I visited a maker of liquid chromatography instruments. They are preparing a micro well-plate autosampler and want its sample transport gantry from us as a finished unit, about 600 a year, to build into their own housing.

The gantry carries a hollow needle with its capillary, 50 g together, between two standard plates (128 x 86 mm, one behind the other, up to 44 mm high, wells at 9 or 4.5 mm pitch), ten 12 x 32 mm vials, a wash port and an injection seat. The working area is 210 mm wide and 155 mm deep. They will place tray, vials, port and seat to suit our reach.

The needle must push with 40 N anywhere. Vials must stay down when it leaves, and the instrument must notice a missing vial or plate. Any move, with lift and lowering, may take 6 s, and the tip must return within 0.3 mm. Duty is 200 injections a day for five years. Users change the needle themselves, without realigning.

Room: the fixed body may be 335 mm wide, 210 mm high and 145 mm deep. With the moving parts over the tray, the depth may be 360 mm. Mass: 4 kg at most. Expect 5 to 40 °C, solvent vapour and the odd drip.

Their side is fixed:
- two 4 mm locating pins, 148 mm apart
- three pairs of M3 threads, 8 mm apart in a pair, 3.2 mm above the pins' axes, centred 37.5 mm left and 38.8 and 122.8 mm right of the left pin
- one 40-way ribbon, with 5 V and current-regulated 24 V for two-phase steppers, 1 A a phase
- capillary ends of 1/16 inch
- a tray code of three reflective marks, 8 mm apart, above each pair
- a 125 kHz disc tag, 6 x 2 mm, at the front, which both their service people and the instrument read for our revision

We have the usual instrument maker's shop, with machining, sheet metal, plastics, printing and electronics, and suppliers for castings, forgings, extrusions, springs, gears, rubber and coatings.

**Design reasoning**

**Covering the tray from a narrow frame**

The needle has to work over 210 x 155 mm, but the fixed body may be only 335 mm wide. A plain left-right, front-back gantry needs 210 mm of cross travel. My slide is 102.5 mm long between its stops, and bearings, belt and walls take another 42.5 mm. That makes 355 mm, which is too wide.

So the needle swings instead. An arm on the slide carries an upright axis 110 mm ahead of the frame, and a carrier turns the needle about it at 90 mm radius. The carrier points left as well as right, so 155 mm of cross travel is enough and the frame stays 300 mm wide. The swing is 300 degrees; the arm itself blocks the rest.

This leaves one hole. On the hub's centre line the needle covers 126 to 281 mm from the frame's left edge pointing right, and -54 to 101 mm pointing left. A lens 25 mm wide between them is out of reach. Two plates' well fields, at most 104 mm wide and 154 mm deep in all, fit to the right of it. Vials, port and seat go to its left.

**What 40 N does to the arm**

At most the needle stands 200 mm ahead of the frame. With 40 N of thrust and up to 6.5 N from the vial holder, the Z carriage sees 46 N x 0.242 m = 11 N m. Swung 45 degrees to the left it is worse: pitch and yaw together make 46 N x (0.216 + 0.084) m = 14 N m. A wide miniature ball rail (size 9, 110 mm long) allows 19 N m. The arm is a cast trough with diagonal ribs, because a needle out to one side also twists it. I estimate that the arm's own give lets the tip rise 0.6 mm at 40 N, still to be tested.

**Across: rods, shoes and a fast screw**

The slide runs on two hardened 5 mm rods, 70 mm apart, crimped into the edges of an aluminium extrusion. Two profile rails would need machined seats on a folded sheet frame; the extrusion brings both tracks in one piece. Four acetal shoes grip the rods from above and below. The upper pair stands against a milled ledge, and jack screws set the lower pair and back it.

About 1.15 kg moves. Weight and overhang load the shoes with some 35 N, so friction at 0.2 is 7 N, and 2 m/s² adds 2.3 N. A 42 mm stepper with 0.09 N m, through a 1:1 belt and a 9 mm lead screw at 55% efficiency, gives 32 N. A toothed belt straight from a 16-tooth pulley would move 0.16 mm a full step, half the permitted error; the screw moves 0.045 mm. A slit nut with a sprung collar takes out backlash.

**Up and down: a slow screw**

A direct belt gives only 0.09 N m / 5.1 mm = 18 N, so Z has a screw too. With 3 mm lead and 35% efficiency it gives 60 N against the 46 N needed. Screw friction and holding current keep the arm up without a brake. The stroke is 55 mm: 44 mm for a deep plate and 11 mm to pass over it. The acetal nut floats in a T-slot of the arm, so it doesn't fight the ball rail.

**Swinging without losing the well**

A motor directly on the hub would move the needle 2.8 mm a step. A 12 to 54 tooth belt drive makes that 0.63 mm. The drivers must microstep, and the 500-line encoder resolves 0.06 mm at the needle. The motor (35 mm frame) sits at the arm's rear, and the belt runs under a folded hood.

Carrier and 50 g needle have about 0.0007 kg m². Reaching 150 degrees/s in 0.1 s takes 0.02 N m of the 0.3 N m available. The rest is for chain and flex, whose drag is still to be measured. Two 12 mm bore bearings, 11 mm apart, carry 46 N x 90 mm / 11 mm = 376 N each, against roughly 1 kN static rating.

**Needle and holding foot**

The needle is 316 stainless, 1.2 mm outside, with 49 mm free. Pinned at both ends it buckles at about 80 N. At 1.0 mm it would buckle at 38 N, under the required thrust. An anvil on the carrier takes the push at the needle's bend.

The needle's hexagon body is pressed into a 120 degree vee, and a dowel in a groove sets its radius, so a new needle returns to its place. A sheet lock and a wire clip hold it; only the capillary fitting needs wrenches.

A foot on two 2.5 mm rods holds vials down and slides up 48 mm as the needle enters. A spring round the rods has no room, since the foot rises right up to the bushes. The spring therefore lies along the carrier and pulls through an aramid tape doubled round a roller. The spring's slider moves 24 mm; at 48 mm it would run into the rods. The foot presses with 2.1 to 6.5 N. A code strip on the slider shows where the foot stopped, and so whether a vial or plate is there.

**Processes for 600 a year**

Slide, arm, carrier and end member are investment cast in A356 and machined only where parts fit, run or screw in. Milling the arm from solid would turn most of a large block into chips, and 600 a year doesn't carry die-casting tools. Slide and end member have 0.8 mm radii in cast corners; those at the arm's column and the carrier's posts aren't in the model yet. The slide's milled seats stand proud.

The frame is 1.2 mm stainless 304, laser cut, folded and spot welded through tabs, so it needs no press tools. Its skirt has notches for the host's pins and holes for the six M3 screws. Small holders and lids are moulded in PP, PA6 or PBT. Shoes, bushes and tape slider are cut from bar. Motors, screws, ball rail, belts, bearings and guide chain are bought.

**Leads and the capillary**

The host's 40-way ribbon meets a junction board under the rear cover. A wide ribbon rolls along the floor to the slide, a second rolls at 9 mm radius between slide and arm, and a flex winds round the hub to the carrier. The capillary runs in a tube, with one spare turn at the right for the cross stroke, then in a guide chain to the needle.

Nine reflective switches at the front read the tray. The revision tag sits in the front rail, and an antenna on the slide passes 2.6 mm behind it.

**Assembly and service**

Arm and slide are built up on the bench. The slide goes on to its rail, the lower shoes are jacked up and locked, and the rail is bolted into the frame on dowels. X motor, boards, cover and front rail follow, then the carrier on three screws, and the needle last. A hatch in the floor reaches the Z belt, its tensioner and its motor's screws. Three nuts free the rear cover.

**Check against the brief**

- Working area 210 x 155 mm: the needle spans 236 x 155 mm, but misses the lens beside the plates' well fields, 25 x 92 mm, where nothing can be sampled. The buyer must confirm that the layout leaves it free.
- 44 mm plates: met, if their base stands about 20 mm above our lower edge. The margin is thin: with the arm right down, the needle's lock clears the plate by about 1 mm.
- 40 N: met by drive, carriage, hub and needle; the give of the sheet frame is to be tested.
- Any move in 6 s: met, 1.1 + 2.0 + 1.1 s plus ramps.
- Return within 0.3 mm: to be tested. Each 0.01 mm of play between the hub bearings moves the tip 0.07 mm; if that is too much, a shorter hub spacer must preload them.
- Vials stay down: to be tested with real septa, as the foot's force is modest. If vials lift, the pusher spring must be stronger.
- Missing vial or plate: met, by the foot's encoder, which reads its lift to 0.17 mm.
- Needle change without realigning: to be tested.
- Life: to be tested. At 365 days a year, 365,000 injections with three strokes each make 1.1 million strokes. The Z carriage's rated life under thrust must be worked out first.
- Fixed body: met, about 301 mm wide, 188 mm high with the tube, and 128 mm deep with the front latch. Only the tube's flexible end hangs out further, over the tray.
- Depth with swing: met, 321 mm.
- Mass: met by estimate, 3.2 kg.
- Host's pins, threads, ribbon, supply and capillary ends: met, with notches 148 mm apart, screw pairs 37.5 mm left and 38.8 and 122.8 mm right of the left one, 3.2 mm above the pins' axes, a 40-way plug, at most 1 A a phase and a 1/16 inch port. Whether their 5 V line can spare 0.4 A is still to be asked.
- Tray code and tag: to be tested. Sensors and antenna are in place, but steel surrounds the tag.
- Vapour, drips and 5 to 40 °C: to be tested. The polyurethane belts and the encoders' polycarbonate caps are the likeliest to suffer, and the Z belt has only the slide's foot above it to keep drips off.

Two more points stay open with the buyer. A Z stall at full holding torque gives 90 N, or up to 27 N m on a carriage that allows 19, and can buckle the needle. So the host must watch the encoder and cut the current in time; if it can't, carriage and needle must be stronger. And at the far left the carrier can reach 60 mm beyond the frame, which the host must keep clear or forbid.

design.py (build123d, millimetres) builds the pieces and their assembly, and ends with product, the parts list, where each made piece names the folder of its shop programs. Its other words: bodies: what moves as one, the first standing still; joins: how the copies of a body hold; joints: a tree, each at 0 in the pose drawn; stops: copies that meet at the end of a range; couples: gears, screws, belts and cables; springs: their two ends; cables: drawn only; order: each copy with the way it comes from, and how far; show: about six seconds of the product at work; stands: false if it is held, hung or bolted down; mounted: what a wall, door or bench holds; bends: pressed aside as the other moves; part_of: the larger machine; yearly: how many are made in a year; spec: the ratings, loads, sizes and flows of such a product; drives: what moves each axis; tools: tool points with their payload; unit: two parts of one bought reducer or screw. Part 1 of 4:

FILE: design.py
"""X-Z-theta needle transport of a micro well-plate sampler, standing as installed."""

import functools
import math

from build123d import *


# ---------------------------------------------------------------- axes
# Frame pieces are measured from the frame's left front corner, slide and arm pieces across from the Z screw,
# carrier pieces from the theta axis and the carrier's underside, with X along the carrier.
SLIDE_X = 206
X_TRAVEL = (-153, 2)
Z_TRAVEL = (-54.5, 0.5)
X_SCREW_Y, X_SCREW_Z = 56, 151
Z_SCREW_Y = 28
HUB = (-17, -110)
CARRIER_Z, CARRIER_ANGLE = 134, 54
THETA_TRAVEL = (-290, 10)  # to both sides of the arm; at each end the risen pusher still clears the hood
NEEDLE_RADIUS = 90
PUSHER_TRAVEL = 48  # clears a 44 mm deep-well plate

# ---------------------------------------------------------------- holes
M2_FREE, M25_FREE, M3_FREE, M6_FREE = 2.2, 2.7, 3.4, 6.6
M3_SINK = 6.8
CLINCH_HOLE = 4.2
LEAD_IN = 0.3
# Of each ball bearing the ring that turns against the load is pressed, and the other slides in; retaining compound then beds the screws' outer rings.
BEARING_GRIP, JOURNAL_GRIP, HUB_GRIP, BUSH_GRIP = 0.01, 0.005, 0.025, 0.04  # interference of the hub's outer rings, the screws' journals, pressed pulleys and plastic bushes
BEARING_PLAY, BOND_PLAY, PILOT_PLAY, DOWEL_PLAY = 0.01, 0.025, 0.03, 0.1
SLIP = 0.3  # play of a moulding in a cut or cast opening

# ---------------------------------------------------------------- frame
SHEET, BEND = 1.2, 1.2
WIDTH, BACK, FLOOR, TOP = 300, 63, 19, 179
REAR, FLOOR_TOP, CEILING = BACK + SHEET, FLOOR + SHEET, TOP - SHEET
CORNER = SHEET + BEND
RELIEF = 1.4
SHELL_X = (4, 297.5)
LIP_Z, LIP_END, LIP_END_Z = 173.2, 292.5, 167.6
LATCH_X, LATCH_REACH = (256, 266), 13
TOP_WINDOW = ((80, 141.5), (8, 38.5))
TOP_HOLE = (58.5, 48)
LEFT_TAB_HOLES, RIGHT_TAB_HOLES = (((18, 22), 5), ((28.5, 16), 4)), (((283.5, 11), 5), ((273, 17), 4))
BACK_HOLES, BACK_HOLE = ((50.5, 130.5), (132.5, 130.5)), 19
HOME_SLOT = ((196, 208), (163.5, 169.5))  # the X sensor is over it for the last 6.5 mm to the right stop
BELT_GAP_Z = (122.5, 173)
MOTOR_FLANGE_X, MOTOR_FLANGE_END, MOTOR_FLANGE_TOP = 19.5, 113, 170
MOTOR_SLOTS = (-2, 1)  # the X motor slides in to take its belt and out to tension it
FLEXURE, FLEXURE_PITCH = (30.5, 86.5), (10, 5.2)
RIBBON_SLOT, GROMMET = ((81, 131), (25, 31)), 1
BELT_HATCH, HATCH_NOTCH = ((199, 272), (15, 46)), ((236, 249), 8)  # reaches the Z belt, its tensioner and its motor's screws
SKIRT_X, SKIRT_KNEE, SKIRT_ANGLE, SKIRT_TOP = (16, 295.6), 6.5, 20, 17.5
EAR_REACH, EAR_Z = 7, (2, 15.5)
SKIRT_SLITS, SKIRT_SLIT_TOP = (23.8, 290), 10
PIN_NOTCHES, PIN_NOTCH = (71.5, 219.5), 4.2  # for the sampler's two locating pins
SKIRT_GAP, SKIRT_TONGUE = (135, 155.5), 143
SKIRT_HOLES, SKIRT_HOLE_PITCH, SKIRT_HOLE_Z = (34, 110.3, 194.3), 8, 11.7
WALL_X = 1.5
WALL_TAB_Y, TOP_TAB, FLOOR_TAB = (6, 56), 32, 12
REAR_TAB, LEFT_REAR_TAB_Z, RIGHT_REAR_TAB_Z = 12, (60, 120), (30, 130)  # tie the back to the walls where the guide rail ends
WALL_HOLES, WALL_HOLE = ((8, 162.5), (31.5, 163.5), (23.5, 125.5)), 7.5
WALL_NOTCH_Y = 46.5
TAB_WELDS, LIP_WELD, WELD_DENT = ((23, 28), (12, 38)), (276.5, 172), (5, 0.1)  # the spot welds' marks: middle and pitch on the left tab, place on the lip, size
FLOOR_SCREWS = ((9, 8.5), (275.5, 8.5))
MEMBER_Y, MEMBER_X, MEMBER_TOP = (SHEET, 4.7), (284, 296), 167
MEMBER_LUG_Z, MEMBER_RIB, MEMBER_RIB_Y, MEMBER_RIB_Z = (81.5, 89.7), 5, 14, (24, 156)
MEMBER_SCREWS = ((9.5, 40), (9.5, 140))
TUBE_D, TUBE_AT, TIE_Z = 4, (290.5, 22), (96, 82)

RAIL_Z, RAIL_END = (22.6, 61), 280.7
RAIL_SLOTS, RAIL_SLOT, RAIL_SLOT_Z = (40.5, 78.5, 116.5, 199.5), (22, 7.6), 48.6
RAIL_NOTCHES, RAIL_NOTCH_Z = ((13.5, 49), (89.3, 124.8), (173, 208.3)), 32.2
RAIL_TABS, RAIL_TAB = (72.2, 138.8, 163.7, 229, 260.4), 8.6
TAG_AT, TAG_WINDOW, TAG_FRAME = (160.5, 49), (23, 10.4), (27, 17.4)
TAG, TAG_Y = 6, (0.9, 3)
SNAP_Z, SNAP_SLIT, SNAP_WALL, SNAP_BARB = (-3.5, 3.2), 0.7, 1.1, 0.6
HOLDERS, HOLDER, HOLDER_Y = (33.5, 110, 194.3), (26, 9), (2.2, 5.2)
SENSOR_PITCH, SENSOR_Z = 8, 3.7
HOLDER_FOOT, HOLDER_SCREW_Y, HOLDER_END = 1.4, 10, 14
STRIP_PEG, STRIP_PEG_Z, STAKE_HEAD = 1.8, 7.3, (2.8, 0.5)

COVER_SHEET = 1
COVER_X, COVER_Z, COVER_END = (0.4, 143), (56, 178), 115
COVER_FOOT = 13
COVER_STUDS = ((30, 49), (60, 49), (150, 152))

# ---------------------------------------------------------------- boards
BOARD, THIN_BOARD = 1.6, 1.0
TRAY_BOARD = ((14, 211), (0, 9.5))
TRAY_BOARD_LIFT = HOLDER_FOOT + 0.1
JUNCTION_AT, JUNCTION, JUNCTION_HOLES, STANDOFF = (100, 95), (78, 50), (70, 42), 8
PILLAR = 30  # brings the sampler's plug out through the rear cover
HOST_PLUG_Z = 10
TAG_BOARD, TAG_BOSS, BOARD_BOSS = ((9.5, 47), (119, 172.5)), 1.5, 6
TAG_SCREWS = ((22, 167), (42, 165.5), (38, 131))
ARM_BOARD_X, ARM_BOARD_Y, ARM_BOARD, ARM_BOARD_Z = -19, 25, 15, (110, 155)
ARM_BOARD_SCREWS, ARM_BOARD_BOSS = (118.5, 145), 5
# The plugs' places on their boards
PLUG_HEIGHT, SIDE_PLUG, RIBBON_LIFT = 4.3, (3, 2.6), 1
RIBBON_PAD, RIBBON_PAD_Z, RIBBON_PAD_X = (17, 5, 1.4), 116, 98  # foam tape takes the ribbon's pull at the cheek and on the floor
LOOP_PAD, LOOP_Z, LOOP_R = (-18.5, 114), 95, 9  # a third pad holds the arm's ribbon on the slide's plate; middle and radius of the loop that rolls below it
RIBBON_LANE = 45.5  # on the floor the ribbon lies behind the Z belt's path
JUNCTION_PLUGS = {"ribbon": (-12, -20), "tray": (16, -20), "X drive": (28, -6)}
TRAY_PLUG = (53, 5)
TAG_PLUGS = {"ribbon": (-24, 123.6), "arm": (-38.2, 144), "Z drive": (-41, 123), "home": (-38.2, 151), "antenna": (-13, 160)}
RIBBON_Y = -TAG_PLUGS["ribbon"][0]
ARM_PLUGS = {"ribbon": (0, 136.5), "theta drive": (0, 151.6), "home": (0, 125.2), "flex": (-0.5, 136.2)}
PUSHER_PLUG, PUSHER_HEAD, HEAD_WINDOW, FILM = (29.5, -5), (44, 6.3), (7, 6), 0.25

# ---------------------------------------------------------------- X axis
GUIDE_X, GUIDE_Y, GUIDE_Z, GUIDE_HEIGHT = (5, 297), 55, 87, 71
GUIDE_BAND, GUIDE_STEP, GUIDE_WEB = 27, 1.5, 4
GUIDE_WINDOW, GUIDE_WINDOW_X = (40, 14), 35
GUIDE_SCREWS = [(x, GUIDE_Z + z) for x in (29.5, 151.5, 273.5) for z in (22, -22)]
GUIDE_BORE, GUIDE_BORE_DEPTH = 11, 4.2
GUIDE_DOWELS, BLOCK_DOWEL, BLOCK_DOWEL_DEPTH = ((100, 58.5), (280, 58.5)), 4.8, 2.5  # set the X screw parallel to the guide
ROD_D, ROD_Y, ROD_PITCH = 5, 59, 70
BLOCK, BLOCK_FACES, BLOCK_SCREW_PITCH, BLOCK_THREAD = (14, 24, 7), (29.5, 287), 18, 9
SCREW_D, THREAD_PITCH, THREAD_DEPTH, JOURNAL = 7.5, 1.5, 0.65, 5
X_STARTS, Z_STARTS = 6, 2
X_LEAD, Z_LEAD = X_STARTS * THREAD_PITCH, Z_STARTS * THREAD_PITCH
SMALL_BEARING = (5, 11, 5, 12.5, 1)  # F685: bore, outside, width, flange, flange width
HUB_BEARING = (12, 21, 5, 23, 1.1)  # F6801
BELT_PITCH, BELT_WIDTH, BELT_BACK, PITCH_LINE = 2, 6, 0.7, 0.25  # GT2
PULLEY_TEETH, PINION_TEETH, WHEEL_TEETH = 16, 12, 54
PULLEY_HUB, PULLEY_FACE, PULLEY_RIM, SHAFT_FLAT = 2.5, 6.5, 0.6, 2
X_PULLEY_X, X_BELT_CENTRES, X_BELT_SLOPE = 18.5, 34, 12
X_MOTOR = (X_SCREW_Y + X_BELT_CENTRES * math.cos(math.radians(X_BELT_SLOPE)), X_SCREW_Z - X_BELT_CENTRES * math.sin(math.radians(X_BELT_SLOPE)))
NEMA_17, NEMA_14 = (42, 31), (35, 26)  # frame, hole square
MOTOR_LENGTH, MOTOR_PILOT, MOTOR_SHAFT = 20, 22, 12
ENCODER, ENCODER_HEIGHT = (41, 30), 11.5
NUT_FLANGE, NUT_SCREW_PITCH, NUT_SLEEVE, NUT_SPRING, NUT_COLLAR = 4, 18, 9.6, 13, 4
NUT_BOSS_LENGTH = 11

# ---------------------------------------------------------------- slide
PLATE_Y, PLATE_X, PLATE_TOP = (48.5, 52.5), (-30.5, 31), 138
HEAD_X = (BLOCK_FACES[0] - X_TRAVEL[0] - SLIDE_X, 22)
HEAD_TOP = 171
HORN_X = BLOCK_FACES[1] - X_TRAVEL[1] - SLIDE_X
CHEEK, CHEEK_Y = 2.5, 10
CHEEK_WINDOW, LEAD_WINDOW, SENSOR_WAY = ((30, 46.5), (135.5, 161.5)), ((39, 45), (45, 51)), (-19.5, 167.5)
FOOT_Z, FOOT_Y, FOOT_END = (33, 37), 5.5, 73.5
SLIDE_HOLES = ((-14, 95), (-14, 78))
SHOE, SHOE_Y, SHOE_X = (30, 10.6), (53, 62.4), (-15, 48)
SHOE_GAP, SHOE_PLAY, SHOE_SCREW_PITCH, SHOE_SCREW_Z = 0.9, 0.03, 12, 7.5
SHOE_HOLE, SHOE_POCKET, SHOE_POCKET_DEPTH = 3.6, 6, 1.8
# The upper shoes stand against a milled ledge; jack screws set the lower ones to their rod and back them
SHOE_BACKS = (GUIDE_Z - ROD_PITCH / 2 - SHOE_GAP - SHOE[1], GUIDE_Z + ROD_PITCH / 2 + SHOE_GAP + SHOE[1])
JACK_Y, JACK_BOSS, RIB_BACK = 57.3, (12, 6), 62
SHOE_SCREWS = [(x + dx * SHOE_SCREW_PITCH / 2, GUIDE_Z + side * (ROD_PITCH / 2 + SHOE_SCREW_Z)) for side in (1, -1) for x in SHOE_X for dx in (-1, 1)]
Z_RAIL_X, Z_RAIL_Y, Z_RAIL_Z, Z_RAIL = 3, 48, (60, 170), (18, 7)  # MGW9
Z_RAIL_SEAT, RAIL_EDGE, CARRIAGE_EDGE, CARRIAGE_THREAD = 2.5, (3, 1.8), 2, 3  # rail and carriage are screwed down against milled edges
Z_RAIL_SCREWS = [70 + 30 * k for k in range(4)]
CARRIAGE, CARRIAGE_Z, CARRIAGE_HOLES, CARRIAGE_Y = (30, 39), 136, (21, 12), Z_RAIL_Y - 12
CARRIAGE_SCREWS = [(Z_RAIL_X + i * CARRIAGE_HOLES[0] / 2, CARRIAGE_Z + j * CARRIAGE_HOLES[1] / 2) for i in (-1, 1) for j in (-1, 1)]
STOP_PIN = (16, CARRIAGE_Z + CARRIAGE[1] / 2 + Z_TRAVEL[1] + 1.5)
Z_MOTOR = (52.3, 26.5)
HOUSING_D, HOUSING_SEAT, HOUSING_FLANGE, HOUSING_Z, HOUSING_SCREW_PITCH = 17, 14, (31, 3.5), 37.5, 24
HOUSING_SCREWS = [(side * HOUSING_SCREW_PITCH / 2, Z_SCREW_Y) for side in (-1, 1)]
HOUSING_PAD_END = Z_SCREW_Y + HOUSING_FLANGE[0] / 2 + 1
ANTENNA, ANTENNA_SCREW, ANTENNA_FOOT = (10, 10, 17), (-21.5, 20), 2.5
IDLER, IDLER_RIM, IDLER_SLEEVE = 10, 13, 8.5
LEVER, LEVER_ARM, LEVER_EYE, LEVER_SPRING = 1.5, 16, 10, 21.3
HOOK_REACH = 1.4  # from the middle of a post to the spring wire that is hooked round it
Z_LEVER, Z_LEVER_ANGLE, THETA_LEVER, LEVER_WELL = (11, 20), 9, (15.5, -12), 10
# The home sensors see the slot in the back wall (X), the flag on the arm's deck (Z) and the carrier's lid (theta): each has one edge in its travel.
X_SENSOR, Z_SENSOR, THETA_SENSOR = (-11, 166.5), (-18.5, 162.5), (-6, -84.7)
SENSOR_EYE, SENSOR_EAR, SENSOR_HOLE = 5.5, 2, 7
Z_FLAG, Z_FLAG_Y = 5, 41

# ---------------------------------------------------------------- arm
DECK_Z, BEAM_Z = (155.5, 158.5), 149.5
# Between the belt's two runs the beam rises to a trough, which diagonal ribs make stiff in torsion
TROUGH_Y, TROUGH_LEFT, TROUGH_RIGHT, TROUGH_Z, TROUGH_WALL, TROUGH_RIBS = (-91, 6), (-29.5, -14), (0, 8), (152.5, 169), 2.5, 4
NOSE_R, NOSE_BOSS_Z = 16, 148.6
COLLAR_D, COLLAR_TOP, WHEEL_RECESS = 26, 162.5, 27  # the upper bearing stands inside the wheel
COLUMN_X, COLUMN_Y, COLUMN_Z = (-11, 22), 22, 111.5
NUT_BOSS, NUT_BOSS_TOP, SCREW_BOSS, CORBEL_Z = 18.6, 120, 15, 148
# The Z nut floats in a T-slot, so that it finds its screw; the carriage shuts the slot
Z_NUT, Z_NUT_Z, Z_NUT_FLANGE, Z_NUT_FLANGE_Z, NUT_FLOAT, NUT_END_PLAY = 11, (112, 120.5), 14.4, (115, 118), 0.3, 0.04
SCREW_SLOT, SCREW_SLOT_Z, CARRIAGE_SEAT_Y, CARRIAGE_SEAT = 8.4, 121, 22.4, 7
HOUSING_TOP = COLUMN_Z + Z_TRAVEL[0]
Z_SCREW_TOP = 126
ANCHOR_AT, ANCHOR, ANCHOR_Y, ANCHOR_DEPTH = (15, 137), (8, 22), 16, 3
ANCHOR_RISE, ANCHOR_THREAD = 0.8, 5.5
SPOUT_X, SPOUT_Z, SPOUT_Y = (22, 29.5), 114, 8.5  # high enough for the tube to pass over the Z motor
SPOUT_WINDOW = (4, 3.4, 1.4)
FIXED_IDLER = (-9, 15)
HOOD_POSTS = ((-14, -78), (-4, -7))
POST_THREAD, IDLER_THREAD = 9, 5.5
HOOD_SHEET, HOOD_BEND, NOSE_BEND, HOOD_Z, NOSE_Y = 1.5, 2.5, 3.5, (152, 172), -134
HOOD_LEFT = ((-22, 20), (-38, -103), (-35.5, NOSE_Y), (-8.5, NOSE_Y))
HOOD_RIGHT = ((13.6, -20), (2.4, -117), (-7.2, -133.2))
LUG_X, LUG, LUG_TOP, LUG_EYE = -20, 10.6, 181.5, 7
NOSE_WINDOW, NOSE_KEYHOLES = ((-29.3, -18), (158, 164.7)), ((-21.8, 167.2), (-27, 155.6))  # the window keeps one thickness from the bend
THETA_MOTOR, SHELF_X, SHELF_Y, GUARD_TOP = (54, 30), (29, 73), (5.5, 47.5), 167
BELT_Z = 161.25
WHEEL_RIM, WHEEL_HUB = 1.4, 14.4
WHEEL_Z = BELT_Z - (PULLEY_FACE - BELT_WIDTH) / 2 - WHEEL_RIM
FLANGE_D, FLANGE, SPIGOT, WHEEL_SEAT, WHEEL_FLAT = 33, 4.5, 18, 10, 4.2
SPIGOT_DEPTH, SHAFT_PLAY, WHEEL_THREAD = 1.2, 0.04, 9
DOWEL_R, DOWEL_ANGLE, DOWEL_TOP = 13.5, 48, 16.3  # the carrier's dowel is theta's stop pin too
STOP_GROOVE, STOP_GROOVE_DEPTH = 2.5, 2.2
# Clips on the deck keep the theta drive's leads behind the Z screw and on the shelf; one on the trough's rear wall keeps the home sensor's lead under the belt
LEAD_CLIP, LEAD_CLIP_BASE, LEAD_CLIP_WALL, LEAD_CLIP_TONGUE, LEAD_CLIP_GAP, LEAD_WAY = 8, 1, 0.8, 5.5, 0.5, 2.5
DECK_CLIPS, WALL_CLIP = ((THETA_MOTOR[0], 43), *((x, 33) for x in (8.5, -8.5))), (1, 165)
LEAD_WAY_AT = (LEAD_CLIP / 2 - LEAD_CLIP_WALL - LEAD_WAY / 2, LEAD_CLIP_BASE + LEAD_WAY / 2)

# ---------------------------------------------------------------- carrier
DISC_R, DISC, CARRIER = 19, 4, 8.5
CARRIER_ROOT, CARRIER_TIP, CARRIER_TIP_X = 14.3, 8.3, 88
CARRIER_SCREWS = ((7.5, -10), (-9, -10), (-7.5, 10))
CARRIER_HOLES = (((0, 0), 2.5), ((-8, 0), 4.5))
POSTS, POST = ((14, 11.3), (14, -11.3)), (4, 3, 9)
TRACK, TRACK_END, TRACK_FLOOR, TRACK_NECK = 7, 82.6, 2, 4.3
BAY_X, BAY_Y = (15.5, 72.4), 7.8  # the code strip's way beside the track
HEAD_RELIEF = 2  # depth of the notch in the bay's wall for the encoder, which lies across its strip
RIM_NOTCH = (3, 2.5)
FLEX_WAY, FLEX_WAY_Y, FLEX_WAY_END = 2.5, -6, 23
FLEX_Z, LINER, LINER_X, LINER_TOP = 4.9, 0.3, (-15, 21), 7.2  # the flex passes under the shaft's spigot in a lined way
SPRING_POST_X, SPRING_Z, SLIDER_X = -15, 4.7, 35
SLIDER, SLIDER_TONGUE, SLIDER_WEB, SLIDER_EYE, SLIDER_Z = 11.6, 4, 2.2, 1.8, TRACK_FLOOR + 0.05
STRIP, STRIP_Y, STRIP_BAR, SLIDER_PLAY = (28, 4, 0.2), 5.6, (29, 3.2), 0.15
SLIDER_HEIGHT = CARRIER - TRACK_FLOOR - 0.2
TAPE, ROLLER, ROLLER_WIDTH, ROLLER_AT = 0.3, 5, 4, (9.2, 4.9)
ROLLER_PIN, ROLLER_PIN_LENGTH, ROLLER_PIN_SEAT = 2, 6.3, 1.95
TAPE_PINS = ((78.4, ROLLER_AT[1]), (74.2, 6.4))  # the first carries the roller at the tape's corner, the second its knotted end
YOKE, YOKE_REACH, YOKE_SCREW = 3.5, 4.8, 2.6
LID_X, LID_HEIGHT, LID_WALL, LID_SCREWS = (17.2, 79), 4.7, 1.2, ((38, -6.5), (60, -6.1))
PUSHER_X, PUSHER_PITCH, PUSHER_D, PUSHER_LENGTH, PUSHER_PLATE = 86, 7.5, 2.5, 70, 3
BUSH_D, BUSH_FLANGE, BUSH_COLLAR, BUSH_PLAY, ROD_SEAT = 4.5, 5.5, 2, 0.1, 2.48
BUSH_SINK, ROD_STOP, ROD_VENT = 5.7, 0.5, 1.2  # the rods are pressed home on shoulders in foot and yoke
FOOT_LEVEL = CARRIER + YOKE - PUSHER_LENGTH - 2 * ROD_STOP
BUSH_END = FOOT_LEVEL + PUSHER_PLATE + PUSHER_TRAVEL
NEEDLE_D, NEEDLE_BORE, NEEDLE_Z, NEEDLE_BEND = 1.2, 0.3, -5.5, 3.4
KNEE = (NEEDLE_RADIUS - NEEDLE_BEND, NEEDLE_Z - NEEDLE_BEND)
NEEDLE_EYE, NEEDLE_WAY = 1.8, 1.4
SHEATH_D, SHEATH_X = 2, (61.4, KNEE[0])
ANVIL, ANVIL_X, ANVIL_Z = 3.2, (88.4, 94), -7.8
NEEDLE_TIP = FOOT_LEVEL + 1
BODY_X, BODY_AF = (52, 64.4), 7.94  # 5/16 inch wrench
FITTING_THREAD, FITTING_DEPTH, PORT_BORE, PORT_CONE_Z, PORT_CONE, CAPILLARY_END = 4.2, 8.2, 3.3, 5.3, 40, 1.6  # M4 coned port for 1/16 inch capillary ends
VEE, VEE_X, VEE_Z = 7.8, (52.3, 64.1), -3  # the body's two upper flats lie in it
KEY_X, KEY_GROOVE, KEY_Z = 61.5, (2.05, 6.4), -2.1  # a dowel in the vee enters a groove of the body and sets the needle's radius
NEEDLE_START = BODY_X[0] + FITTING_DEPTH
BODY_CORNER = BODY_AF / math.sqrt(3)
SOCKET_X, SOCKET, SOCKET_WALL, SOCKET_ROOF = (22, 66), (12, 11.5), 1.5, 32
SOCKET_WINDOW = ((24.5, 29), 5)
SOCKET_PEG_X, SOCKET_PEG, SOCKET_EYE, SOCKET_RELIEF = 28, 2.4, 5, 0.3
HEEL_X, HEEL, HEEL_PEG = 58, (6, 0.6), 3  # the lock bears here, under the needle's body
WING_X, WING_Y, WING_Z = (36, 58), 12.5, (-8, -1)
LOCK_SHEET, LOCK_X, LOCK_PIN, LOCK_LUG_Y = 0.6, (36.5, 66), (72.5, -3.2), (2.5, 6.1)
LOCK_EAR, LOCK_SWING, LOCK_HOOK, LOCK_UNDER = 2.5, 8, 0.4, -SOCKET[1] - HEEL[1] - LOCK_SHEET
LOCK_WINDOW = ((67.5, -7.6), 6.5, 2, 20)
CATCH_X, CATCH, CATCH_RAMP = 34.4, (2.6, 35), (3.4, 20)  # length and slope of the bead that the clip snaps over, and of its lead-in
CLIP_D, CLIP_X, CLIP_Z, CLIP_BEND, CLIP_PRELOAD, CLIP_HOLE = 0.8, 27, 4, 1.8, 0.6, 0.9
CHAIN, CHAIN_PITCH, CHAIN_TILT, CHAIN_Y = 7, 6, 4, 11.2
CHAIN_PATH = ((3.5, 0), (-31, 0), (-51, -76), (-57, -126), (-56, -161))
CHAIN_RADII, CHAIN_WALL, CHAIN_HINGE, CHAIN_SLIT = (20, 150, 150), 1.2, 0.8, (0.4, 1.4)
END_LINK, END_TONGUE, END_BARB = (11, 8.4, 7.8), (4, 0.9), 1.1  # snaps into the window in the socket's floor
SLEEVE_D, SLEEVE_RIB, SLEEVE_PITCH, SLEEVE_BEND = 3.4, 4.1, 1.8, 8
SLEEVE_START = (-3, 0)
SLEEVE_TAIL = ((-56, -163, 0), (-42.5, -181, 9.6))

DRAFT, CAST_FILLET = 1, 0.8
X, Y, Z = (1, 0, 0), (0, 1, 0), (0, 0, 1)
LEFT, FRONT, DOWN = (-1, 0, 0), (0, -1, 0), (0, 0, -1)
CUT = Mode.SUBTRACT


# ================================================================ sketch and feature helpers
def outline(*corners):
    """A polygon through (u, v) or (u, v, corner radius)."""
    points = [c[:2] for c in corners]
    area = sum(a[0] * b[1] - a[1] * b[0] for a, b in zip(points, points[1:] + points[:1]))
    with BuildSketch(mode=Mode.PRIVATE) as sketch:
        Polygon(*(points if area > 0 else points[::-1]), align=None)
        for u, v, radius in (c for c in corners if len(c) == 3 and c[2]):
            fillet(sketch.vertices().sort_by_distance((u, v, 0))[0], radius)
    return sketch.sketch


def rect(u, v, radius=0):
    """A rectangle between two spans."""
    return outline((u[0], v[0], radius), (u[1], v[0], radius), (u[1], v[1], radius), (u[0], v[1], radius))


def span(middle, size):
    return (middle - size / 2, middle + size / 2)


def discs(places, d):
    with BuildSketch(mode=Mode.PRIVATE) as sketch:
        with Locations(*places):
            Circle(d / 2)
    return sketch.sketch


def slots(places, length, width, angle=0):
    with BuildSketch(mode=Mode.PRIVATE) as sketch:
        with Locations(*places):
            SlotOverall(length, width, rotation=angle)
    return sketch.sketch


def grid(middle, pitch):
    """The four corners of a hole pattern."""
    return [(middle[0] + i * pitch[0] / 2, middle[1] + j * pitch[1] / 2) for i in (-1, 1) for j in (-1, 1)]


def shifted(points, by):
    """A polyline moved to its left."""
    ways = [(Vector(b) - Vector(a)).normalized() for a, b in zip(points, points[1:])]
    sides = [Vector(-w.Y, w.X) for w in ways]
    mitres = [sides[0], *((a + b) / (1 + a.dot(b)) for a, b in zip(sides, sides[1:])), sides[-1]]
    return [(p[0] + m.X * by, p[1] + m.Y * by) for p, m in zip(points, mitres)]


def toward(start, end, distance):
    point = Vector(start) + (Vector(end) - Vector(start)).normalized() * distance
    return (point.X, point.Y)


def fold(points, thickness=SHEET, radius=BEND):
    """The section of a bent sheet: one face follows the points, the metal lies to their left. One inside radius, or one for each bend."""
    turns = [(Vector(b) - Vector(a)).cross(Vector(c) - Vector(b)).Z > 0 for a, b, c in zip(points, points[1:], points[2:])]
    radii = radius if isinstance(radius, tuple) else (radius,) * len(turns)
    near = [0, *(r + thickness * left for r, left in zip(radii, turns)), 0]
    far = [0, *(r + thickness * (not left) for r, left in zip(radii, turns)), 0]
    return outline(*((*p, r) for p, r in zip(points, near)), *[(*p, r) for p, r in zip(shifted(points, thickness), far)][::-1])


def pad(axis, sketch, between, mode=Mode.ADD, taper=0):
    """Extrudes a sketch along an axis from one level to another. It is drawn in (y, z), (x, z) or (x, y)."""
    start, end = between
    plane = {X: Plane.YZ.offset(start), Y: Plane.XZ.offset(-start), Z: Plane.XY.offset(start)}[axis]
    for face in (plane * sketch).faces():
        extrude(face, abs(end - start), dir=Vector(axis) * (end - start), taper=taper, mode=mode)


def turned(*profile, mode=Mode.ADD):
    """Revolves a profile of (radius, z) about Z."""
    revolve(Plane.XZ * outline(*profile), Axis.Z, mode=mode)


def facing(point, way, across=None):
    """The place of a piece whose own Z points that way."""
    return Plane(origin=point, x_dir=across or (Y if way[0] else X), z_dir=way).location


def countersinks(places, hole, mouth):
    with Locations(*places):
        Cone(hole / 2, mouth / 2, (mouth - hole) / 2, align=(Align.CENTER, Align.CENTER, Align.MAX), mode=CUT)


def lead_ins(places, bore):
    countersinks(places, bore, bore + 2 * LEAD_IN)


def cove(axis, corner, ways, between, radius=CAST_FILLET):
    """Fills an inside corner of a casting with a radius; ways are the signs of the two directions into the open."""
    far = [c + w * radius for c, w in zip(corner, ways)]
    with BuildSketch(mode=Mode.PRIVATE) as sketch:
        add(rect(*zip(corner, far)))
        add(discs([tuple(far)], 2 * radius), mode=CUT)
    pad(axis, sketch.sketch, between)


def half_width(x):
    """Half the width of the tapered carrier."""
    return CARRIER_ROOT + (CARRIER_TIP - CARRIER_ROOT) * x / CARRIER_TIP_X


def taper_outline(ends, inset=0, radius=0):
    return outline(*((x, side * (half_width(x) - inset), radius) for x, side in ((ends[0], -1), (ends[1], -1), (ends[1], 1), (ends[0], 1))))


def tip_radius(teeth):
    return teeth * BELT_PITCH / math.tau - PITCH_LINE


def lever_point(pivot, angle, along, across=0):
    point = Vector(pivot) + Vector(along, across).rotate(Axis.Z, angle)
    return (point.X, point.Y)


CARRIER_DOWEL = lever_point((0, 0), DOWEL_ANGLE, DOWEL_R)
Z_IDLER, THETA_IDLER = lever_point(Z_LEVER, Z_LEVER_ANGLE, LEVER_ARM), lever_point(THETA_LEVER, 90, LEVER_ARM)
Z_ANCHOR, THETA_ANCHOR = (lever_point(p, a, LEVER_SPRING - 2 * HOOK_REACH, -LEVER_EYE) for p, a in ((Z_LEVER, Z_LEVER_ANGLE), (THETA_LEVER, 90)))
X_MOTOR_SCREWS, Z_MOTOR_SCREWS, THETA_MOTOR_SCREWS = (grid(at, (pitch, pitch)) for at, (_, pitch) in ((X_MOTOR, NEMA_17), (Z_MOTOR, NEMA_17), (THETA_MOTOR, NEMA_14)))
BLOCK_X = (BLOCK_FACES[0] - BLOCK[2] / 2, BLOCK_FACES[1] + BLOCK[2] / 2)
BLOCK_SCREWS = [(x, z) for x in BLOCK_X for z in span(X_SCREW_Z, BLOCK_SCREW_PITCH)]
BLOCK_DOWELS = list(zip(BLOCK_X, span(X_SCREW_Z, 2 * BLOCK_DOWEL)[::-1]))
PUSHER_RODS = [(PUSHER_X, y) for y in span(0, PUSHER_PITCH)]


# ================================================================ frame
def ribbon_slot(grown=0):
    (left, right), (low, high) = RIBBON_SLOT
    return slots([((left + right) / 2, (low + high) / 2)], right - left + 2 * grown, high - low + 2 * grown)


def make_shell(welded=True):
    """Top, back and floor in one sheet, with the skirt that stands in the sampler and the X motor's flange."""
    toe = (SKIRT_KNEE * math.tan(math.radians(SKIRT_ANGLE)), 0)
    through, back = (-1, 2 * CORNER), (BACK - 1, REAR + 1)
    motor_face = MOTOR_FLANGE_X + SHEET
    flange_z = (BELT_GAP_Z[0] + RELIEF, MOTOR_FLANGE_TOP)
    with BuildPart() as shell:
        pad(X, fold([(SHEET, LIP_END_Z), (SHEET, CEILING), (BACK, CEILING), (BACK, FLOOR_TOP), (0, FLOOR_TOP), (0, SKIRT_KNEE), toe]), SHELL_X)
        # top: lip, window, latch tab, holes
        pad(Y, rect((0, LATCH_X[1]), (LIP_END_Z, LIP_Z)), through, CUT)
        pad(Z, rect(*TOP_WINDOW, 3), (CEILING, TOP), CUT)
        for x in ((LATCH_X[0] - RELIEF, LATCH_X[1] + RELIEF), (LIP_END, WIDTH)):
            pad(Z, rect(x, (-1, 3 * SHEET)), (LIP_END_Z, TOP), CUT)
        pad(Z, outline((LATCH_X[0], 3 * SHEET), (LATCH_X[0], -LATCH_REACH, 2), (LATCH_X[1], -LATCH_REACH, 2), (LATCH_X[1], 3 * SHEET)), (CEILING, TOP))
        pad(Z, slots([(sum(LATCH_X) / 2, -LATCH_REACH / 2 + 1)], 8, 2, 90), (CEILING, TOP), CUT)
        for place, d in (*LEFT_TAB_HOLES, *RIGHT_TAB_HOLES, (TOP_HOLE, 4)):
            pad(Z, discs([place], d), (CEILING, TOP), CUT)
        # back: belt gap and motor flange
        pad(Y, rect((0, motor_face + BEND + 0.6), BELT_GAP_Z), back, CUT)
        pad(Z, fold([(motor_face + BEND + 0.6, REAR), (motor_face, REAR), (motor_face, MOTOR_FLANGE_END)]), flange_z)
        for places, d in (([X_MOTOR], MOTOR_PILOT + 0.4), (X_MOTOR_SCREWS, M3_FREE)):
            pad(X, slots([(y + sum(MOTOR_SLOTS) / 2, z) for y, z in places], d + MOTOR_SLOTS[1] - MOTOR_SLOTS[0], d), (MOTOR_FLANGE_X, motor_face), CUT)
        # back: holes
        for places, d in ((BACK_HOLES, BACK_HOLE), (GUIDE_SCREWS, M6_FREE), (BLOCK_SCREWS, M3_FREE), (COVER_STUDS, 3), (grid(JUNCTION_AT, JUNCTION_HOLES), CLINCH_HOLE),
                          ([FLEXURE, *grid(FLEXURE, (2 * FLEXURE_PITCH[0], 2 * FLEXURE_PITCH[1] + 2))], 3.2)):
            pad(Y, discs(places, d), back, CUT)
        pad(Y, slots([(FLEXURE[0], z) for z in span(FLEXURE[1], 2 * FLEXURE_PITCH[1])], 6.4, 3.4), back, CUT)
        pad(Y, slots([(x, FLEXURE[1]) for x in span(FLEXURE[0], 2 * FLEXURE_PITCH[0])], 6, 3.4, 90), back, CUT)
        pad(Y, ribbon_slot(), back, CUT)
        pad(Y, rect(*HOME_SLOT, 1), back, CUT)
        pad(Y, discs(BLOCK_DOWELS, 2 + DOWEL_PLAY), back, CUT)
        pad(Y, discs(GUIDE_DOWELS[:1], 3 + DOWEL_PLAY), back, CUT)
        pad(Y, slots(GUIDE_DOWELS[1:], 4, 3 + DOWEL_PLAY), back, CUT)
        # floor: reliefs for the front rail's tabs, the sensor holders and the end member
        gaps = [(0, HOLDERS[0] + HOLDER[0] / 2 + RELIEF), *(span(x, HOLDER[0] + 2 * RELIEF) for x in HOLDERS[1:]), *(span(x, RAIL_TAB + 1) for x in RAIL_TABS), (RAIL_END - 0.5, WIDTH)]
        for x in gaps:
            pad(Z, rect(x, (-1, MEMBER_Y[1] + 0.2 if x[1] == WIDTH else 3 * SHEET)), (SKIRT_TOP, FLOOR_TOP), CUT)
        pad(Z, discs([*FLOOR_SCREWS, *((x, HOLDER_SCREW_Y) for x in HOLDERS)], M3_FREE), (FLOOR, FLOOR_TOP), CUT)
        pad(Z, rect(*BELT_HATCH, 4), (FLOOR, FLOOR_TOP), CUT)
        pad(Z, rect(HATCH_NOTCH[0], (HATCH_NOTCH[1], BELT_HATCH[1][1]), 4), (FLOOR, FLOOR_TOP), CUT)
        # skirt: ears, slits, notches and holes
        left, right = SKIRT_SLITS
        pad(Y, outline((0, -1), (left + RELIEF / 2, -1), (left + RELIEF / 2, SKIRT_SLIT_TOP), (left - RELIEF / 2, SKIRT_SLIT_TOP), (left - RELIEF / 2, EAR_Z[1]), (SKIRT_X[0] + 2 * CORNER, EAR_Z[1]),
                       (SKIRT_X[0] + 2 * CORNER, SKIRT_TOP), (0, SKIRT_TOP)), through, CUT)
        pad(Y, outline((WIDTH, -1), (right - RELIEF / 2, -1), (right - RELIEF / 2, SKIRT_SLIT_TOP), (right + RELIEF / 2, SKIRT_SLIT_TOP), (right + RELIEF / 2, SKIRT_TOP), (WIDTH, SKIRT_TOP)), through, CUT)
        pad(Z, fold([(SKIRT_X[0] + SHEET, -EAR_REACH), (SKIRT_X[0] + SHEET, 0), (left - RELIEF / 2, 0)]), EAR_Z)
        pad(Z, fold([(right + RELIEF / 2, 0), (SKIRT_X[1], 0), (SKIRT_X[1], -EAR_REACH)]), (EAR_Z[0], SKIRT_TOP))
        for x in PIN_NOTCHES:
            a, b = span(x, PIN_NOTCH)
            flare = SKIRT_KNEE + 0.5
            pad(Y, outline((a - flare, -1), (a, flare - 1), (a, SKIRT_SLIT_TOP + 0.5, 1), (b, SKIRT_SLIT_TOP + 0.5, 1), (b, flare - 1), (b + flare, -1)), through, CUT)
        pad(Y, outline((SKIRT_GAP[0], -1), (SKIRT_GAP[0], SKIRT_HOLE_Z), (SKIRT_TONGUE, SKIRT_HOLE_Z), (SKIRT_TONGUE, 8.3), (SKIRT_GAP[1] - RELIEF, 8.3), (SKIRT_GAP[1] - RELIEF, SKIRT_HOLE_Z),
                       (SKIRT_GAP[1], SKIRT_HOLE_Z), (SKIRT_GAP[1], -1)), through, CUT)
        pad(Y, discs([(x + dx, SKIRT_HOLE_Z) for x in SKIRT_HOLES for dx in span(0, SKIRT_HOLE_PITCH)], M3_FREE), through, CUT)
        if welded:
            pad(Y, discs([LIP_WELD], WELD_DENT[0]), (0, WELD_DENT[1]), CUT)
    return shell.part


def make_left_wall(welded=True):
    across, tab_root = (0, WALL_X + TOP_TAB), CEILING - CORNER - 0.6
    with BuildPart() as wall:
        pad(Y, fold([(WALL_X + TOP_TAB, CEILING), (WALL_X, CEILING), (WALL_X, FLOOR - SHEET), (WALL_X + FLOOR_TAB, FLOOR - SHEET)]), (0, BACK))
        pad(X, rect((0, WALL_TAB_Y[0]), (tab_root, TOP)), across, CUT)
        pad(X, outline((WALL_NOTCH_Y, BELT_GAP_Z[0] + 1), (BACK, BELT_GAP_Z[0] + 1), (BACK, TOP), (WALL_TAB_Y[1], TOP), (WALL_TAB_Y[1], BELT_GAP_Z[1] - 1.5), (WALL_NOTCH_Y, BELT_GAP_Z[1] - 1.5)), across, CUT)
        pad(X, rect((0, CORNER + 0.2), (0, RAIL_Z[1] - 5.5)), across, CUT)
        pad(X, discs(WALL_HOLES, WALL_HOLE), across, CUT)
        pad(Z, fold([(WALL_X + REAR_TAB, REAR + SHEET), (WALL_X, REAR + SHEET), (WALL_X, BACK - CORNER)]), LEFT_REAR_TAB_Z)
        for place, d in LEFT_TAB_HOLES:
            pad(Z, discs([place], d), (tab_root, TOP), CUT)
        pad(Z, discs(FLOOR_SCREWS[:1], M3_FREE), (0, FLOOR), CUT)
        if welded:
            pad(Z, discs(grid(*TAB_WELDS), WELD_DENT[0]), (CEILING - SHEET, CEILING - SHEET + WELD_DENT[1]), CUT)
    return wall.part


def make_right_wall():
    across = (WIDTH - TOP_TAB, WIDTH)
    with BuildPart() as wall:
        pad(Y, fold([(WIDTH - FLOOR_TAB, FLOOR - SHEET), (WIDTH, FLOOR - SHEET), (WIDTH, CEILING), (WIDTH - TOP_TAB, CEILING)]), (0, BACK))
        pad(X, rect((0, WALL_TAB_Y[0]), (MEMBER_TOP + 1.5, TOP)), across, CUT)
        pad(X, rect((WALL_TAB_Y[1], BACK), (CEILING - CORNER - 0.6, TOP)), across, CUT)
        pad(X, rect((0, WALL_TAB_Y[0]), (0, FLOOR_TOP + 0.6)), across, CUT)
        pad(X, rect((0, MEMBER_Y[1]), (MEMBER_LUG_Z[0] - 0.3, MEMBER_LUG_Z[1] + 0.3)), across, CUT)
        for place, d in RIGHT_TAB_HOLES:
            pad(Z, discs([place], d), (MEMBER_TOP, TOP), CUT)
        pad(Z, fold([(WIDTH, BACK - CORNER), (WIDTH, REAR + SHEET), (WIDTH - REAR_TAB, REAR + SHEET)]), RIGHT_REAR_TAB_Z)
        pad(X, discs(MEMBER_SCREWS, M3_FREE), across, CUT)
        pad(X, discs([(TUBE_AT[1], z) for z in TIE_Z], 3.2), across, CUT)
    return wall.part


def make_front_rail():
    """Hemmed rail behind the tray, with a flange round the left wall and two feet."""
    bottom, top = RAIL_Z
    hem_z, leg_z, through = top - CORNER, top - 6, (-1, SHEET + 0.1)
    start, notch = WALL_X + BEND, RAIL_END - 6.5
    with BuildPart() as rail:
        pad(Y, outline((start, bottom), (RAIL_END, bottom), (RAIL_END, 47.3), (notch, 47.3, 1), (notch, 50.4), (MEMBER_X[0] + 0.5, 50.4, 1.5), (MEMBER_X[0] + 0.5, 54, 1.5), (RAIL_END, 54), (RAIL_END, 55.5),
                       (290, 55.5, 1.5), (290, 60, 1.5), (RAIL_END, 60), (RAIL_END, hem_z - 0.6), (RAIL_END - RELIEF, hem_z - 0.6), (RAIL_END - RELIEF, hem_z), (start + 0.6, hem_z), (start + 0.6, leg_z - 0.5), (start, leg_z - 0.5)), (0, SHEET))
        with BuildSketch(Plane.YZ.offset(start + 0.6)):
            with Locations((CORNER, hem_z)):
                Circle(CORNER)
                Circle(BEND, mode=CUT)
                Rectangle(2 * CORNER, CORNER, align=(Align.CENTER, Align.MAX), mode=CUT)
            add(rect((SHEET + 2 * BEND, 2 * CORNER), (leg_z, hem_z)))
        extrude(amount=RAIL_END - RELIEF - start - 0.6)
        pad(Z, fold([(WALL_X - SHEET, 14), (WALL_X - SHEET, 0), (start + 1, 0)]), (bottom + 0.6, leg_z - 0.5))
        for x, y in FLOOR_SCREWS:
            pad(X, fold([(0, bottom + 1), (0, FLOOR_TOP), (y + 5, FLOOR_TOP)]), span(x, 9))
        pad(Z, discs(FLOOR_SCREWS, CLINCH_HOLE), (FLOOR_TOP, bottom), CUT)
        for x in RAIL_TABS:
            pad(Y, rect(span(x, RAIL_TAB), (SKIRT_TOP + 0.2, bottom)), (0, SHEET))
        for x in RAIL_SLOTS:
            pad(Y, rect(span(x, RAIL_SLOT[0]), span(RAIL_SLOT_Z, RAIL_SLOT[1]), 1.8), through, CUT)
        for a, b in RAIL_NOTCHES:
            pad(Y, outline((a, FLOOR), (b, FLOOR), (b, RAIL_NOTCH_Z, 1.2), (a, RAIL_NOTCH_Z, 1.2)), through, CUT)
        pad(Y, rect(span(TAG_AT[0], TAG_WINDOW[0]), span(TAG_AT[1], TAG_WINDOW[1])), through, CUT)
    return rail.part


def member_casting():
    (left, right), wall = MEMBER_X, WIDTH - SHEET
    with BuildPart() as member:
        pad(Y, outline((RAIL_END + 0.3, SKIRT_TOP + 0.3), (right, SKIRT_TOP + 0.3), (right, MEMBER_LUG_Z[0]), (WIDTH, MEMBER_LUG_Z[0]), (WIDTH, MEMBER_LUG_Z[1]), (right, MEMBER_LUG_Z[1]), (right, 159), (291.5, 159, 1),
                       (291.5, MEMBER_TOP, 1), (left - 16, MEMBER_TOP, 1), (left, MEMBER_TOP - 16, 3), (left, 47), (RAIL_END + 0.3, 47)), MEMBER_Y)
        pad(Y, rect((wall - MEMBER_RIB, wall), MEMBER_RIB_Z, 1), (MEMBER_Y[1], MEMBER_RIB_Y))
        cove(Z, (wall - MEMBER_RIB, MEMBER_Y[1]), (-1, 1), (MEMBER_RIB_Z[0] + 1, MEMBER_RIB_Z[1] - 1))
    return member.part


def make_end_member():
    """The post at the right, which stiffens the wall and meets the sampling unit."""
    with BuildPart() as member:
        add(member_casting())
        pad(X, discs(MEMBER_SCREWS, 3), (WIDTH - SHEET - MEMBER_RIB, WIDTH), CUT)
    return member.part


def make_rear_cover():
    """Shields the X motor and the junction board from solvent vapour; its left cheek closes the wall's notch."""
    t, (left, right), (bottom, top) = COVER_SHEET, COVER_X, COVER_Z
    edge, gap = REAR + 0.4, 2 * t + 0.6
    with BuildPart() as cover:
        pad(Z, fold([(right + COVER_FOOT, REAR + t), (right, REAR + t), (right, COVER_END), (left, COVER_END), (left, WALL_NOTCH_Y - 2)], t, t), (bottom + gap, top - gap))
        pad(X, fold([(REAR + t, bottom - COVER_FOOT), (REAR + t, bottom), (COVER_END, bottom), (COVER_END, top), (edge, top)], t, t), (left + gap, right - gap))
        pad(X, rect((WALL_NOTCH_Y - 2, COVER_END - 2 * gap), (top - gap, top - t - 0.2)), (left, left + t))
        pad(Z, rect((left, left + gap), (edge, COVER_END - 2 * gap)), (top - t, top))
        pad(X, rect((0, edge), (bottom, BELT_GAP_Z[0] - 2)), (0, WALL_X), CUT)
        for z in ((bottom, COVER_STUDS[2][1] - 12), (COVER_STUDS[2][1] + 12, top)):
            pad(X, rect((REAR, REAR + gap), z), (right - t, right + COVER_FOOT), CUT)
        pad(Z, outline((0, REAR), (0, REAR + gap), (COVER_STUDS[0][0] - 10, REAR + gap), (COVER_STUDS[0][0] - 10, REAR)), (bottom - COVER_FOOT, bottom + t), CUT)
        pad(Z, outline((COVER_STUDS[1][0] + 10, REAR), (COVER_STUDS[1][0] + 10, REAR + 14, 2), (right - 8, REAR + 14, 2), (right - 8, REAR + gap), (right, REAR + gap), (right, REAR)), (bottom - COVER_FOOT, bottom + t), CUT)
        pad(Y, discs(COVER_STUDS, 3.6), (REAR, REAR + t), CUT)
        pad(Y, rect(span(JUNCTION_AT[0], 62), span(JUNCTION_AT[1] + HOST_PLUG_Z, 14), 3), (COVER_END - t, COVER_END), CUT)  # for the sampler's 40-way ribbon plug
    return cover.part

def make_sensor_holder(staked=True):
    """Shades three tray sensors; two heat-staked pegs hold the board, a screw and nut hold its foot to the floor."""
    (front, back), (head, rise), peg = HOLDER_Y, STAKE_HEAD, STRIP_PEG - 0.1
    pegs, behind = [(x, STRIP_PEG_Z) for x in span(0, 2 * SENSOR_PITCH)], back + THIN_BOARD
    with BuildPart() as holder:
        pad(Y, rect(span(0, HOLDER[0]), (0, HOLDER[1]), 0.4), HOLDER_Y)
        pad(Y, rect(span(0, HOLDER[0]), (SKIRT_TOP + 0.1 - FLOOR_TOP, 1), 0.4), (front, front + 1.2))
        pad(Y, rect(span(0, HOLDER[0] - 2.4), span(SENSOR_Z, 4.4), 0.4), (back, front + 1.1), CUT, DRAFT)
        for k in (-1, 0, 1):
            pad(Y, rect(span(k * SENSOR_PITCH, 3.4), span(SENSOR_Z, 3.8), 0.3), HOLDER_Y, CUT)
        pad(Y, rect(span(0, 16), (0, HOLDER_FOOT)), (back, HOLDER_END), taper=DRAFT / 2)
        pad(Z, slots([(0, HOLDER_END)], 2 * (HOLDER_END - HOLDER_SCREW_Y) + M3_FREE, M3_FREE, 90), (0, HOLDER_FOOT), CUT)
        pad(Y, discs(pegs, peg), (back, behind))
        pad(Y, discs(pegs, head if staked else peg), (behind, behind + rise * (1 if staked else (head / peg) ** 2)))
    return holder.part


def snap_window(side):
    """The opening in the tag holder's frame through which the mould forms one snap arm."""
    edge = (TAG_WINDOW[0] - SLIP) / 2
    return (side * (edge - SNAP_WALL - SNAP_SLIT), side * (edge + SNAP_BARB + 0.3)), (SNAP_Z[0], SNAP_Z[1] + SNAP_SLIT)


def make_tag_holder():
    """Holds the transport's revision tag. Its end walls are slit into two arms, which snap behind the front rail."""
    w, h, back = TAG_WINDOW[0] - SLIP, TAG_WINDOW[1] - SLIP, TAG_Y[1]
    with BuildPart() as holder:
        pad(Y, rect(span(0, TAG_FRAME[0]), span(0.6, TAG_FRAME[1]), 0.5), (-2.6, 0))
        pad(Y, rect(span(0, w), span(0, h), 0.5), (0, back))
        pad(Y, rect(span(0, TAG_FRAME[0] - 2.2), span(0.6, TAG_FRAME[1] - 2.2), 0.4), (-2.6, -1), CUT)
        pad(Y, rect(span(0, w - 2 * SNAP_WALL), span(0, h - 2 * SNAP_WALL), 0.4), (-1, back - SNAP_WALL), CUT)
        pad(Y, discs([(0, 0)], TAG + 1.6), TAG_Y)
        pad(Y, discs([(0, 0)], TAG + DOWEL_PLAY), TAG_Y, CUT)
        pad(Y, rect(span(0, 7.4), (5.8, 7.8), 0.8), (-1, 0), CUT)
        for side in (-1, 1):
            x, z = snap_window(side)
            edge, barb = side * w / 2, side * (w / 2 + SNAP_BARB)
            pad(Y, rect(span(side * 7, 3), span(0.6, 4)), (back - SNAP_WALL, back), CUT)
            pad(Y, rect(span(side * 3.6, 5), (-6.6, -5.7)), (-1, 0), CUT)
            pad(Y, rect(x, z), (-1, 0), CUT)
            pad(Y, rect((x[0], x[0] + side * SNAP_SLIT), z), (0, back), CUT)
            pad(Y, rect(x, (SNAP_Z[1], z[1])), (0, back), CUT)
            pad(Z, outline((edge, SHEET + 0.15), (barb, SHEET + 0.15), (barb, SHEET + 0.5), (edge, back)), (SNAP_Z[1] - 2.5, SNAP_Z[1]))
    return holder.part


# ================================================================ X axis
def guide_section():
    """The extruded section in (y, z), with a seat for a rod in each edge."""
    low, high = span(GUIDE_Z, GUIDE_HEIGHT)
    a, b = span(GUIDE_Z, GUIDE_BAND)
    web = (GUIDE_Y + GUIDE_STEP, GUIDE_Y + GUIDE_STEP + GUIDE_WEB)
    with BuildSketch(mode=Mode.PRIVATE) as section:
        add(outline((GUIDE_Y, low, 0.4), (BACK, low, 0.4), (BACK, a, 0.4), (web[1], a + 1, 1), (web[1], b - 1, 1), (BACK, b, 0.4), (BACK, high, 0.4), (GUIDE_Y, high, 0.4),
                    (GUIDE_Y, b, 0.4), (web[0], b - 0.5, 0.4), (web[0], a + 0.5, 0.4), (GUIDE_Y, a, 0.4)))
        add(discs([(ROD_Y, z) for z in span(GUIDE_Z, ROD_PITCH)], ROD_D), mode=CUT)
    return section.sketch


def guide_window():
    return rect(span(GUIDE_WINDOW_X, GUIDE_WINDOW[0]), span(GUIDE_Z, GUIDE_WINDOW[1]), 4.5)


def make_guide_rail():
    with BuildPart() as rail:
        pad(X, guide_section(), GUIDE_X)
        pad(Y, guide_window(), (GUIDE_Y, BACK), CUT)
        pad(Y, discs(GUIDE_SCREWS, M6_FREE), (GUIDE_Y, BACK), CUT)
        pad(Y, discs(GUIDE_DOWELS, 3), (GUIDE_Y, BACK), CUT)
        pad(Y, discs(GUIDE_SCREWS, GUIDE_BORE), (GUIDE_Y, GUIDE_Y + GUIDE_BORE_DEPTH), CUT)
    return rail.part


def make_screw_block():
    """Carries one end of the X screw; the bearing slides in until its flange lies flush in the face at z = 0."""
    depth, height, thick = BLOCK
    _, outside, _, flange, lip = SMALL_BEARING
    with BuildPart() as block:
        pad(Z, rect(span(0, depth), span(0, height)), (-thick, 0))
        Hole((outside + BOND_PLAY) / 2, thick)
        pad(Z, discs([(0, 0)], flange + 0.1), (-lip, 0), CUT)
        countersinks([(0, 0)], outside + BOND_PLAY, outside + BOND_PLAY + 2 * (lip + LEAD_IN))
        pad(X, discs([(y, -thick / 2) for y in span(0, BLOCK_SCREW_PITCH)], 3), (depth / 2, depth / 2 - BLOCK_THREAD), CUT)
        pad(X, discs([(BLOCK_DOWEL, -thick / 2)], 2), (depth / 2, depth / 2 - BLOCK_DOWEL_DEPTH), CUT)
    return block.part


def make_shoe():
    """Half bush that runs on a guide rod, whose axis is its X axis."""
    y, screws = (SHOE_Y[0] - ROD_Y, SHOE_Y[1] - ROD_Y), [(x, SHOE_SCREW_Z) for x in span(0, SHOE_SCREW_PITCH)]
    with BuildPart() as shoe:
        pad(X, rect(y, (SHOE_GAP, SHOE_GAP + SHOE[1])), span(0, SHOE[0]))
        pad(X, discs([(0, SHOE_PLAY)], ROD_D), span(0, SHOE[0]), CUT)
        pad(Y, discs(screws, SHOE_HOLE), y, CUT)
        pad(Y, discs(screws, SHOE_POCKET), (y[1], y[1] - SHOE_POCKET_DEPTH), CUT)
    return shoe.part


def shoe_pads():
    """(x span, z span) of the four seats on the slide's back."""
    levels = [sorted(GUIDE_Z + side * (ROD_PITCH / 2 + dz) for dz in (3.5, SHOE_GAP + SHOE[1])) for side in (1, -1)]
    return [(span(x, SHOE[0] - 4), z) for z in levels for x in SHOE_X]


def slide_casting(stock=0):
    left, right = PLATE_X
    beam, nut_face, edge = 124.5, HEAD_X[1], Z_RAIL_X - Z_RAIL[0] / 2
    with BuildPart() as slide:
        pad(Y, outline((left, FOOT_Z[0]), (FOOT_END, FOOT_Z[0]), (FOOT_END, 50, 3), (right, 50, 4), (right, beam, 4), (HORN_X, beam, 2), (HORN_X, 143, 1), (HORN_X - 6, 143, 1), (HORN_X - 6, PLATE_TOP, 1),
                       (nut_face, PLATE_TOP), (nut_face, HEAD_TOP, 3), (HEAD_X[0], HEAD_TOP, 3), (HEAD_X[0], PLATE_TOP + 0.5), (left, PLATE_TOP + 0.5)), PLATE_Y)
        pad(Z, rect((left, FOOT_END), (FOOT_Y, PLATE_Y[0])), FOOT_Z)
        pad(X, outline((CHEEK_Y, FOOT_Z[1]), (PLATE_Y[0], FOOT_Z[1]), (PLATE_Y[0], TAG_BOARD[1][1]), (CHEEK_Y, TAG_BOARD[1][1], 1)), (left, left + CHEEK))
        for window in (CHEEK_WINDOW, LEAD_WINDOW):
            pad(X, rect(*window, 1), (left, left + CHEEK), CUT)
        pad(X, discs(TAG_SCREWS, BOARD_BOSS), (left - TAG_BOSS, left))
        pad(X, rect(span(RIBBON_Y, RIBBON_PAD[0]), span(RIBBON_PAD_Z, RIBBON_PAD[1]), 0.8), (left - TAG_BOSS, left))
        pad(Z, rect(span(0, HOUSING_FLANGE[0]), (FOOT_Y, PLATE_Y[0])), (FOOT_Z[1], HOUSING_Z + 0.5))
        pad(Y, rect((left, HORN_X), (PLATE_TOP - 4, PLATE_TOP)), (PLATE_Y[1], RIB_BACK))
        lower, upper = span(X_SCREW_Z, NUT_SCREW_PITCH)
        for z in ((PLATE_TOP, lower + 3.2), span(upper, 6.4)):
            pad(Y, rect((nut_face - NUT_BOSS_LENGTH, nut_face), z), (PLATE_Y[1], X_SCREW_Y + 4))
        cove(Z, (left + CHEEK, PLATE_Y[0]), (1, -1), (FOOT_Z[1], PLATE_TOP))
        cove(X, (PLATE_Y[0], FOOT_Z[1]), (-1, 1), (left + CHEEK, FOOT_END))
        cove(Y, (left + CHEEK, FOOT_Z[1]), (1, 1), (CHEEK_Y, PLATE_Y[0]))
        cove(X, (PLATE_Y[1], PLATE_TOP - 4), (1, -1), (left, HORN_X))
        pad(Y, rect((left, right), span(X_SCREW_Z, 9)), (X_SCREW_Y - 4.5, BACK), CUT)
        pad(Y, rect(span(Z_RAIL_X, Z_RAIL[0]), Z_RAIL_Z), (Z_RAIL_Y - stock, PLATE_Y[0]))
        pad(Y, rect((edge - RAIL_EDGE[0], edge + stock), Z_RAIL_Z), (Z_RAIL_Y - RAIL_EDGE[1], PLATE_Y[0]))
        for x, z in shoe_pads():
            pad(Y, rect(x, z), (PLATE_Y[1], SHOE_Y[0] + stock))
        for x in SHOE_X:
            pad(Y, rect(span(x, SHOE[0] - 4), (SHOE_BACKS[1] - stock, PLATE_TOP)), (PLATE_Y[1], RIB_BACK))
            pad(Y, rect(span(x, JACK_BOSS[0]), (FOOT_Z[0], FOOT_Z[0] + JACK_BOSS[1]), 1), (PLATE_Y[1], RIB_BACK))
    return slide.part


def make_slide():
    """Runs on the guide rods; carries the Z rail, the Z drive and the tag antenna on its foot, and the tag reader on its cheek."""
    plate, foot, cheek = (Z_RAIL_Y - RAIL_EDGE[1], SHOE_Y[0]), (FOOT_Z[0], HOUSING_Z), (PLATE_X[0] - TAG_BOSS, PLATE_X[0] + CHEEK)
    with BuildPart() as slide:
        add(slide_casting())
        for places, d in (([*SHOE_SCREWS, *((Z_RAIL_X, z) for z in Z_RAIL_SCREWS)], 3), (SLIDE_HOLES, 3.5), ([STOP_PIN, SENSOR_WAY], 3), ([X_SENSOR, Z_SENSOR], 2)):
            pad(Y, discs(places, d), plate, CUT)
        pad(Z, rect(span(0, HOUSING_FLANGE[0]), (FOOT_Y, HOUSING_PAD_END)), (HOUSING_Z, HOUSING_Z + 1), CUT)
        for places, d in (([(0, Z_SCREW_Y)], HOUSING_SEAT), ([Z_MOTOR], MOTOR_PILOT + 0.1), (Z_MOTOR_SCREWS, M3_FREE), ([Z_LEVER, ANTENNA_SCREW, *HOUSING_SCREWS], 3), ([Z_IDLER], LEVER_WELL), ([Z_ANCHOR], 2)):
            pad(Z, discs(places, d), foot, CUT)
        pad(Z, discs([(x, JACK_Y) for x in SHOE_X], 5), (FOOT_Z[0], FOOT_Z[0] + JACK_BOSS[1]), CUT)
        pad(X, discs(TAG_SCREWS, 2.5), cheek, CUT)
        pad(X, discs([(X_SCREW_Y, z) for z in span(X_SCREW_Z, NUT_SCREW_PITCH)], 3), (HEAD_X[1] - NUT_BOSS_LENGTH, HEAD_X[1]), CUT)
    return slide.part
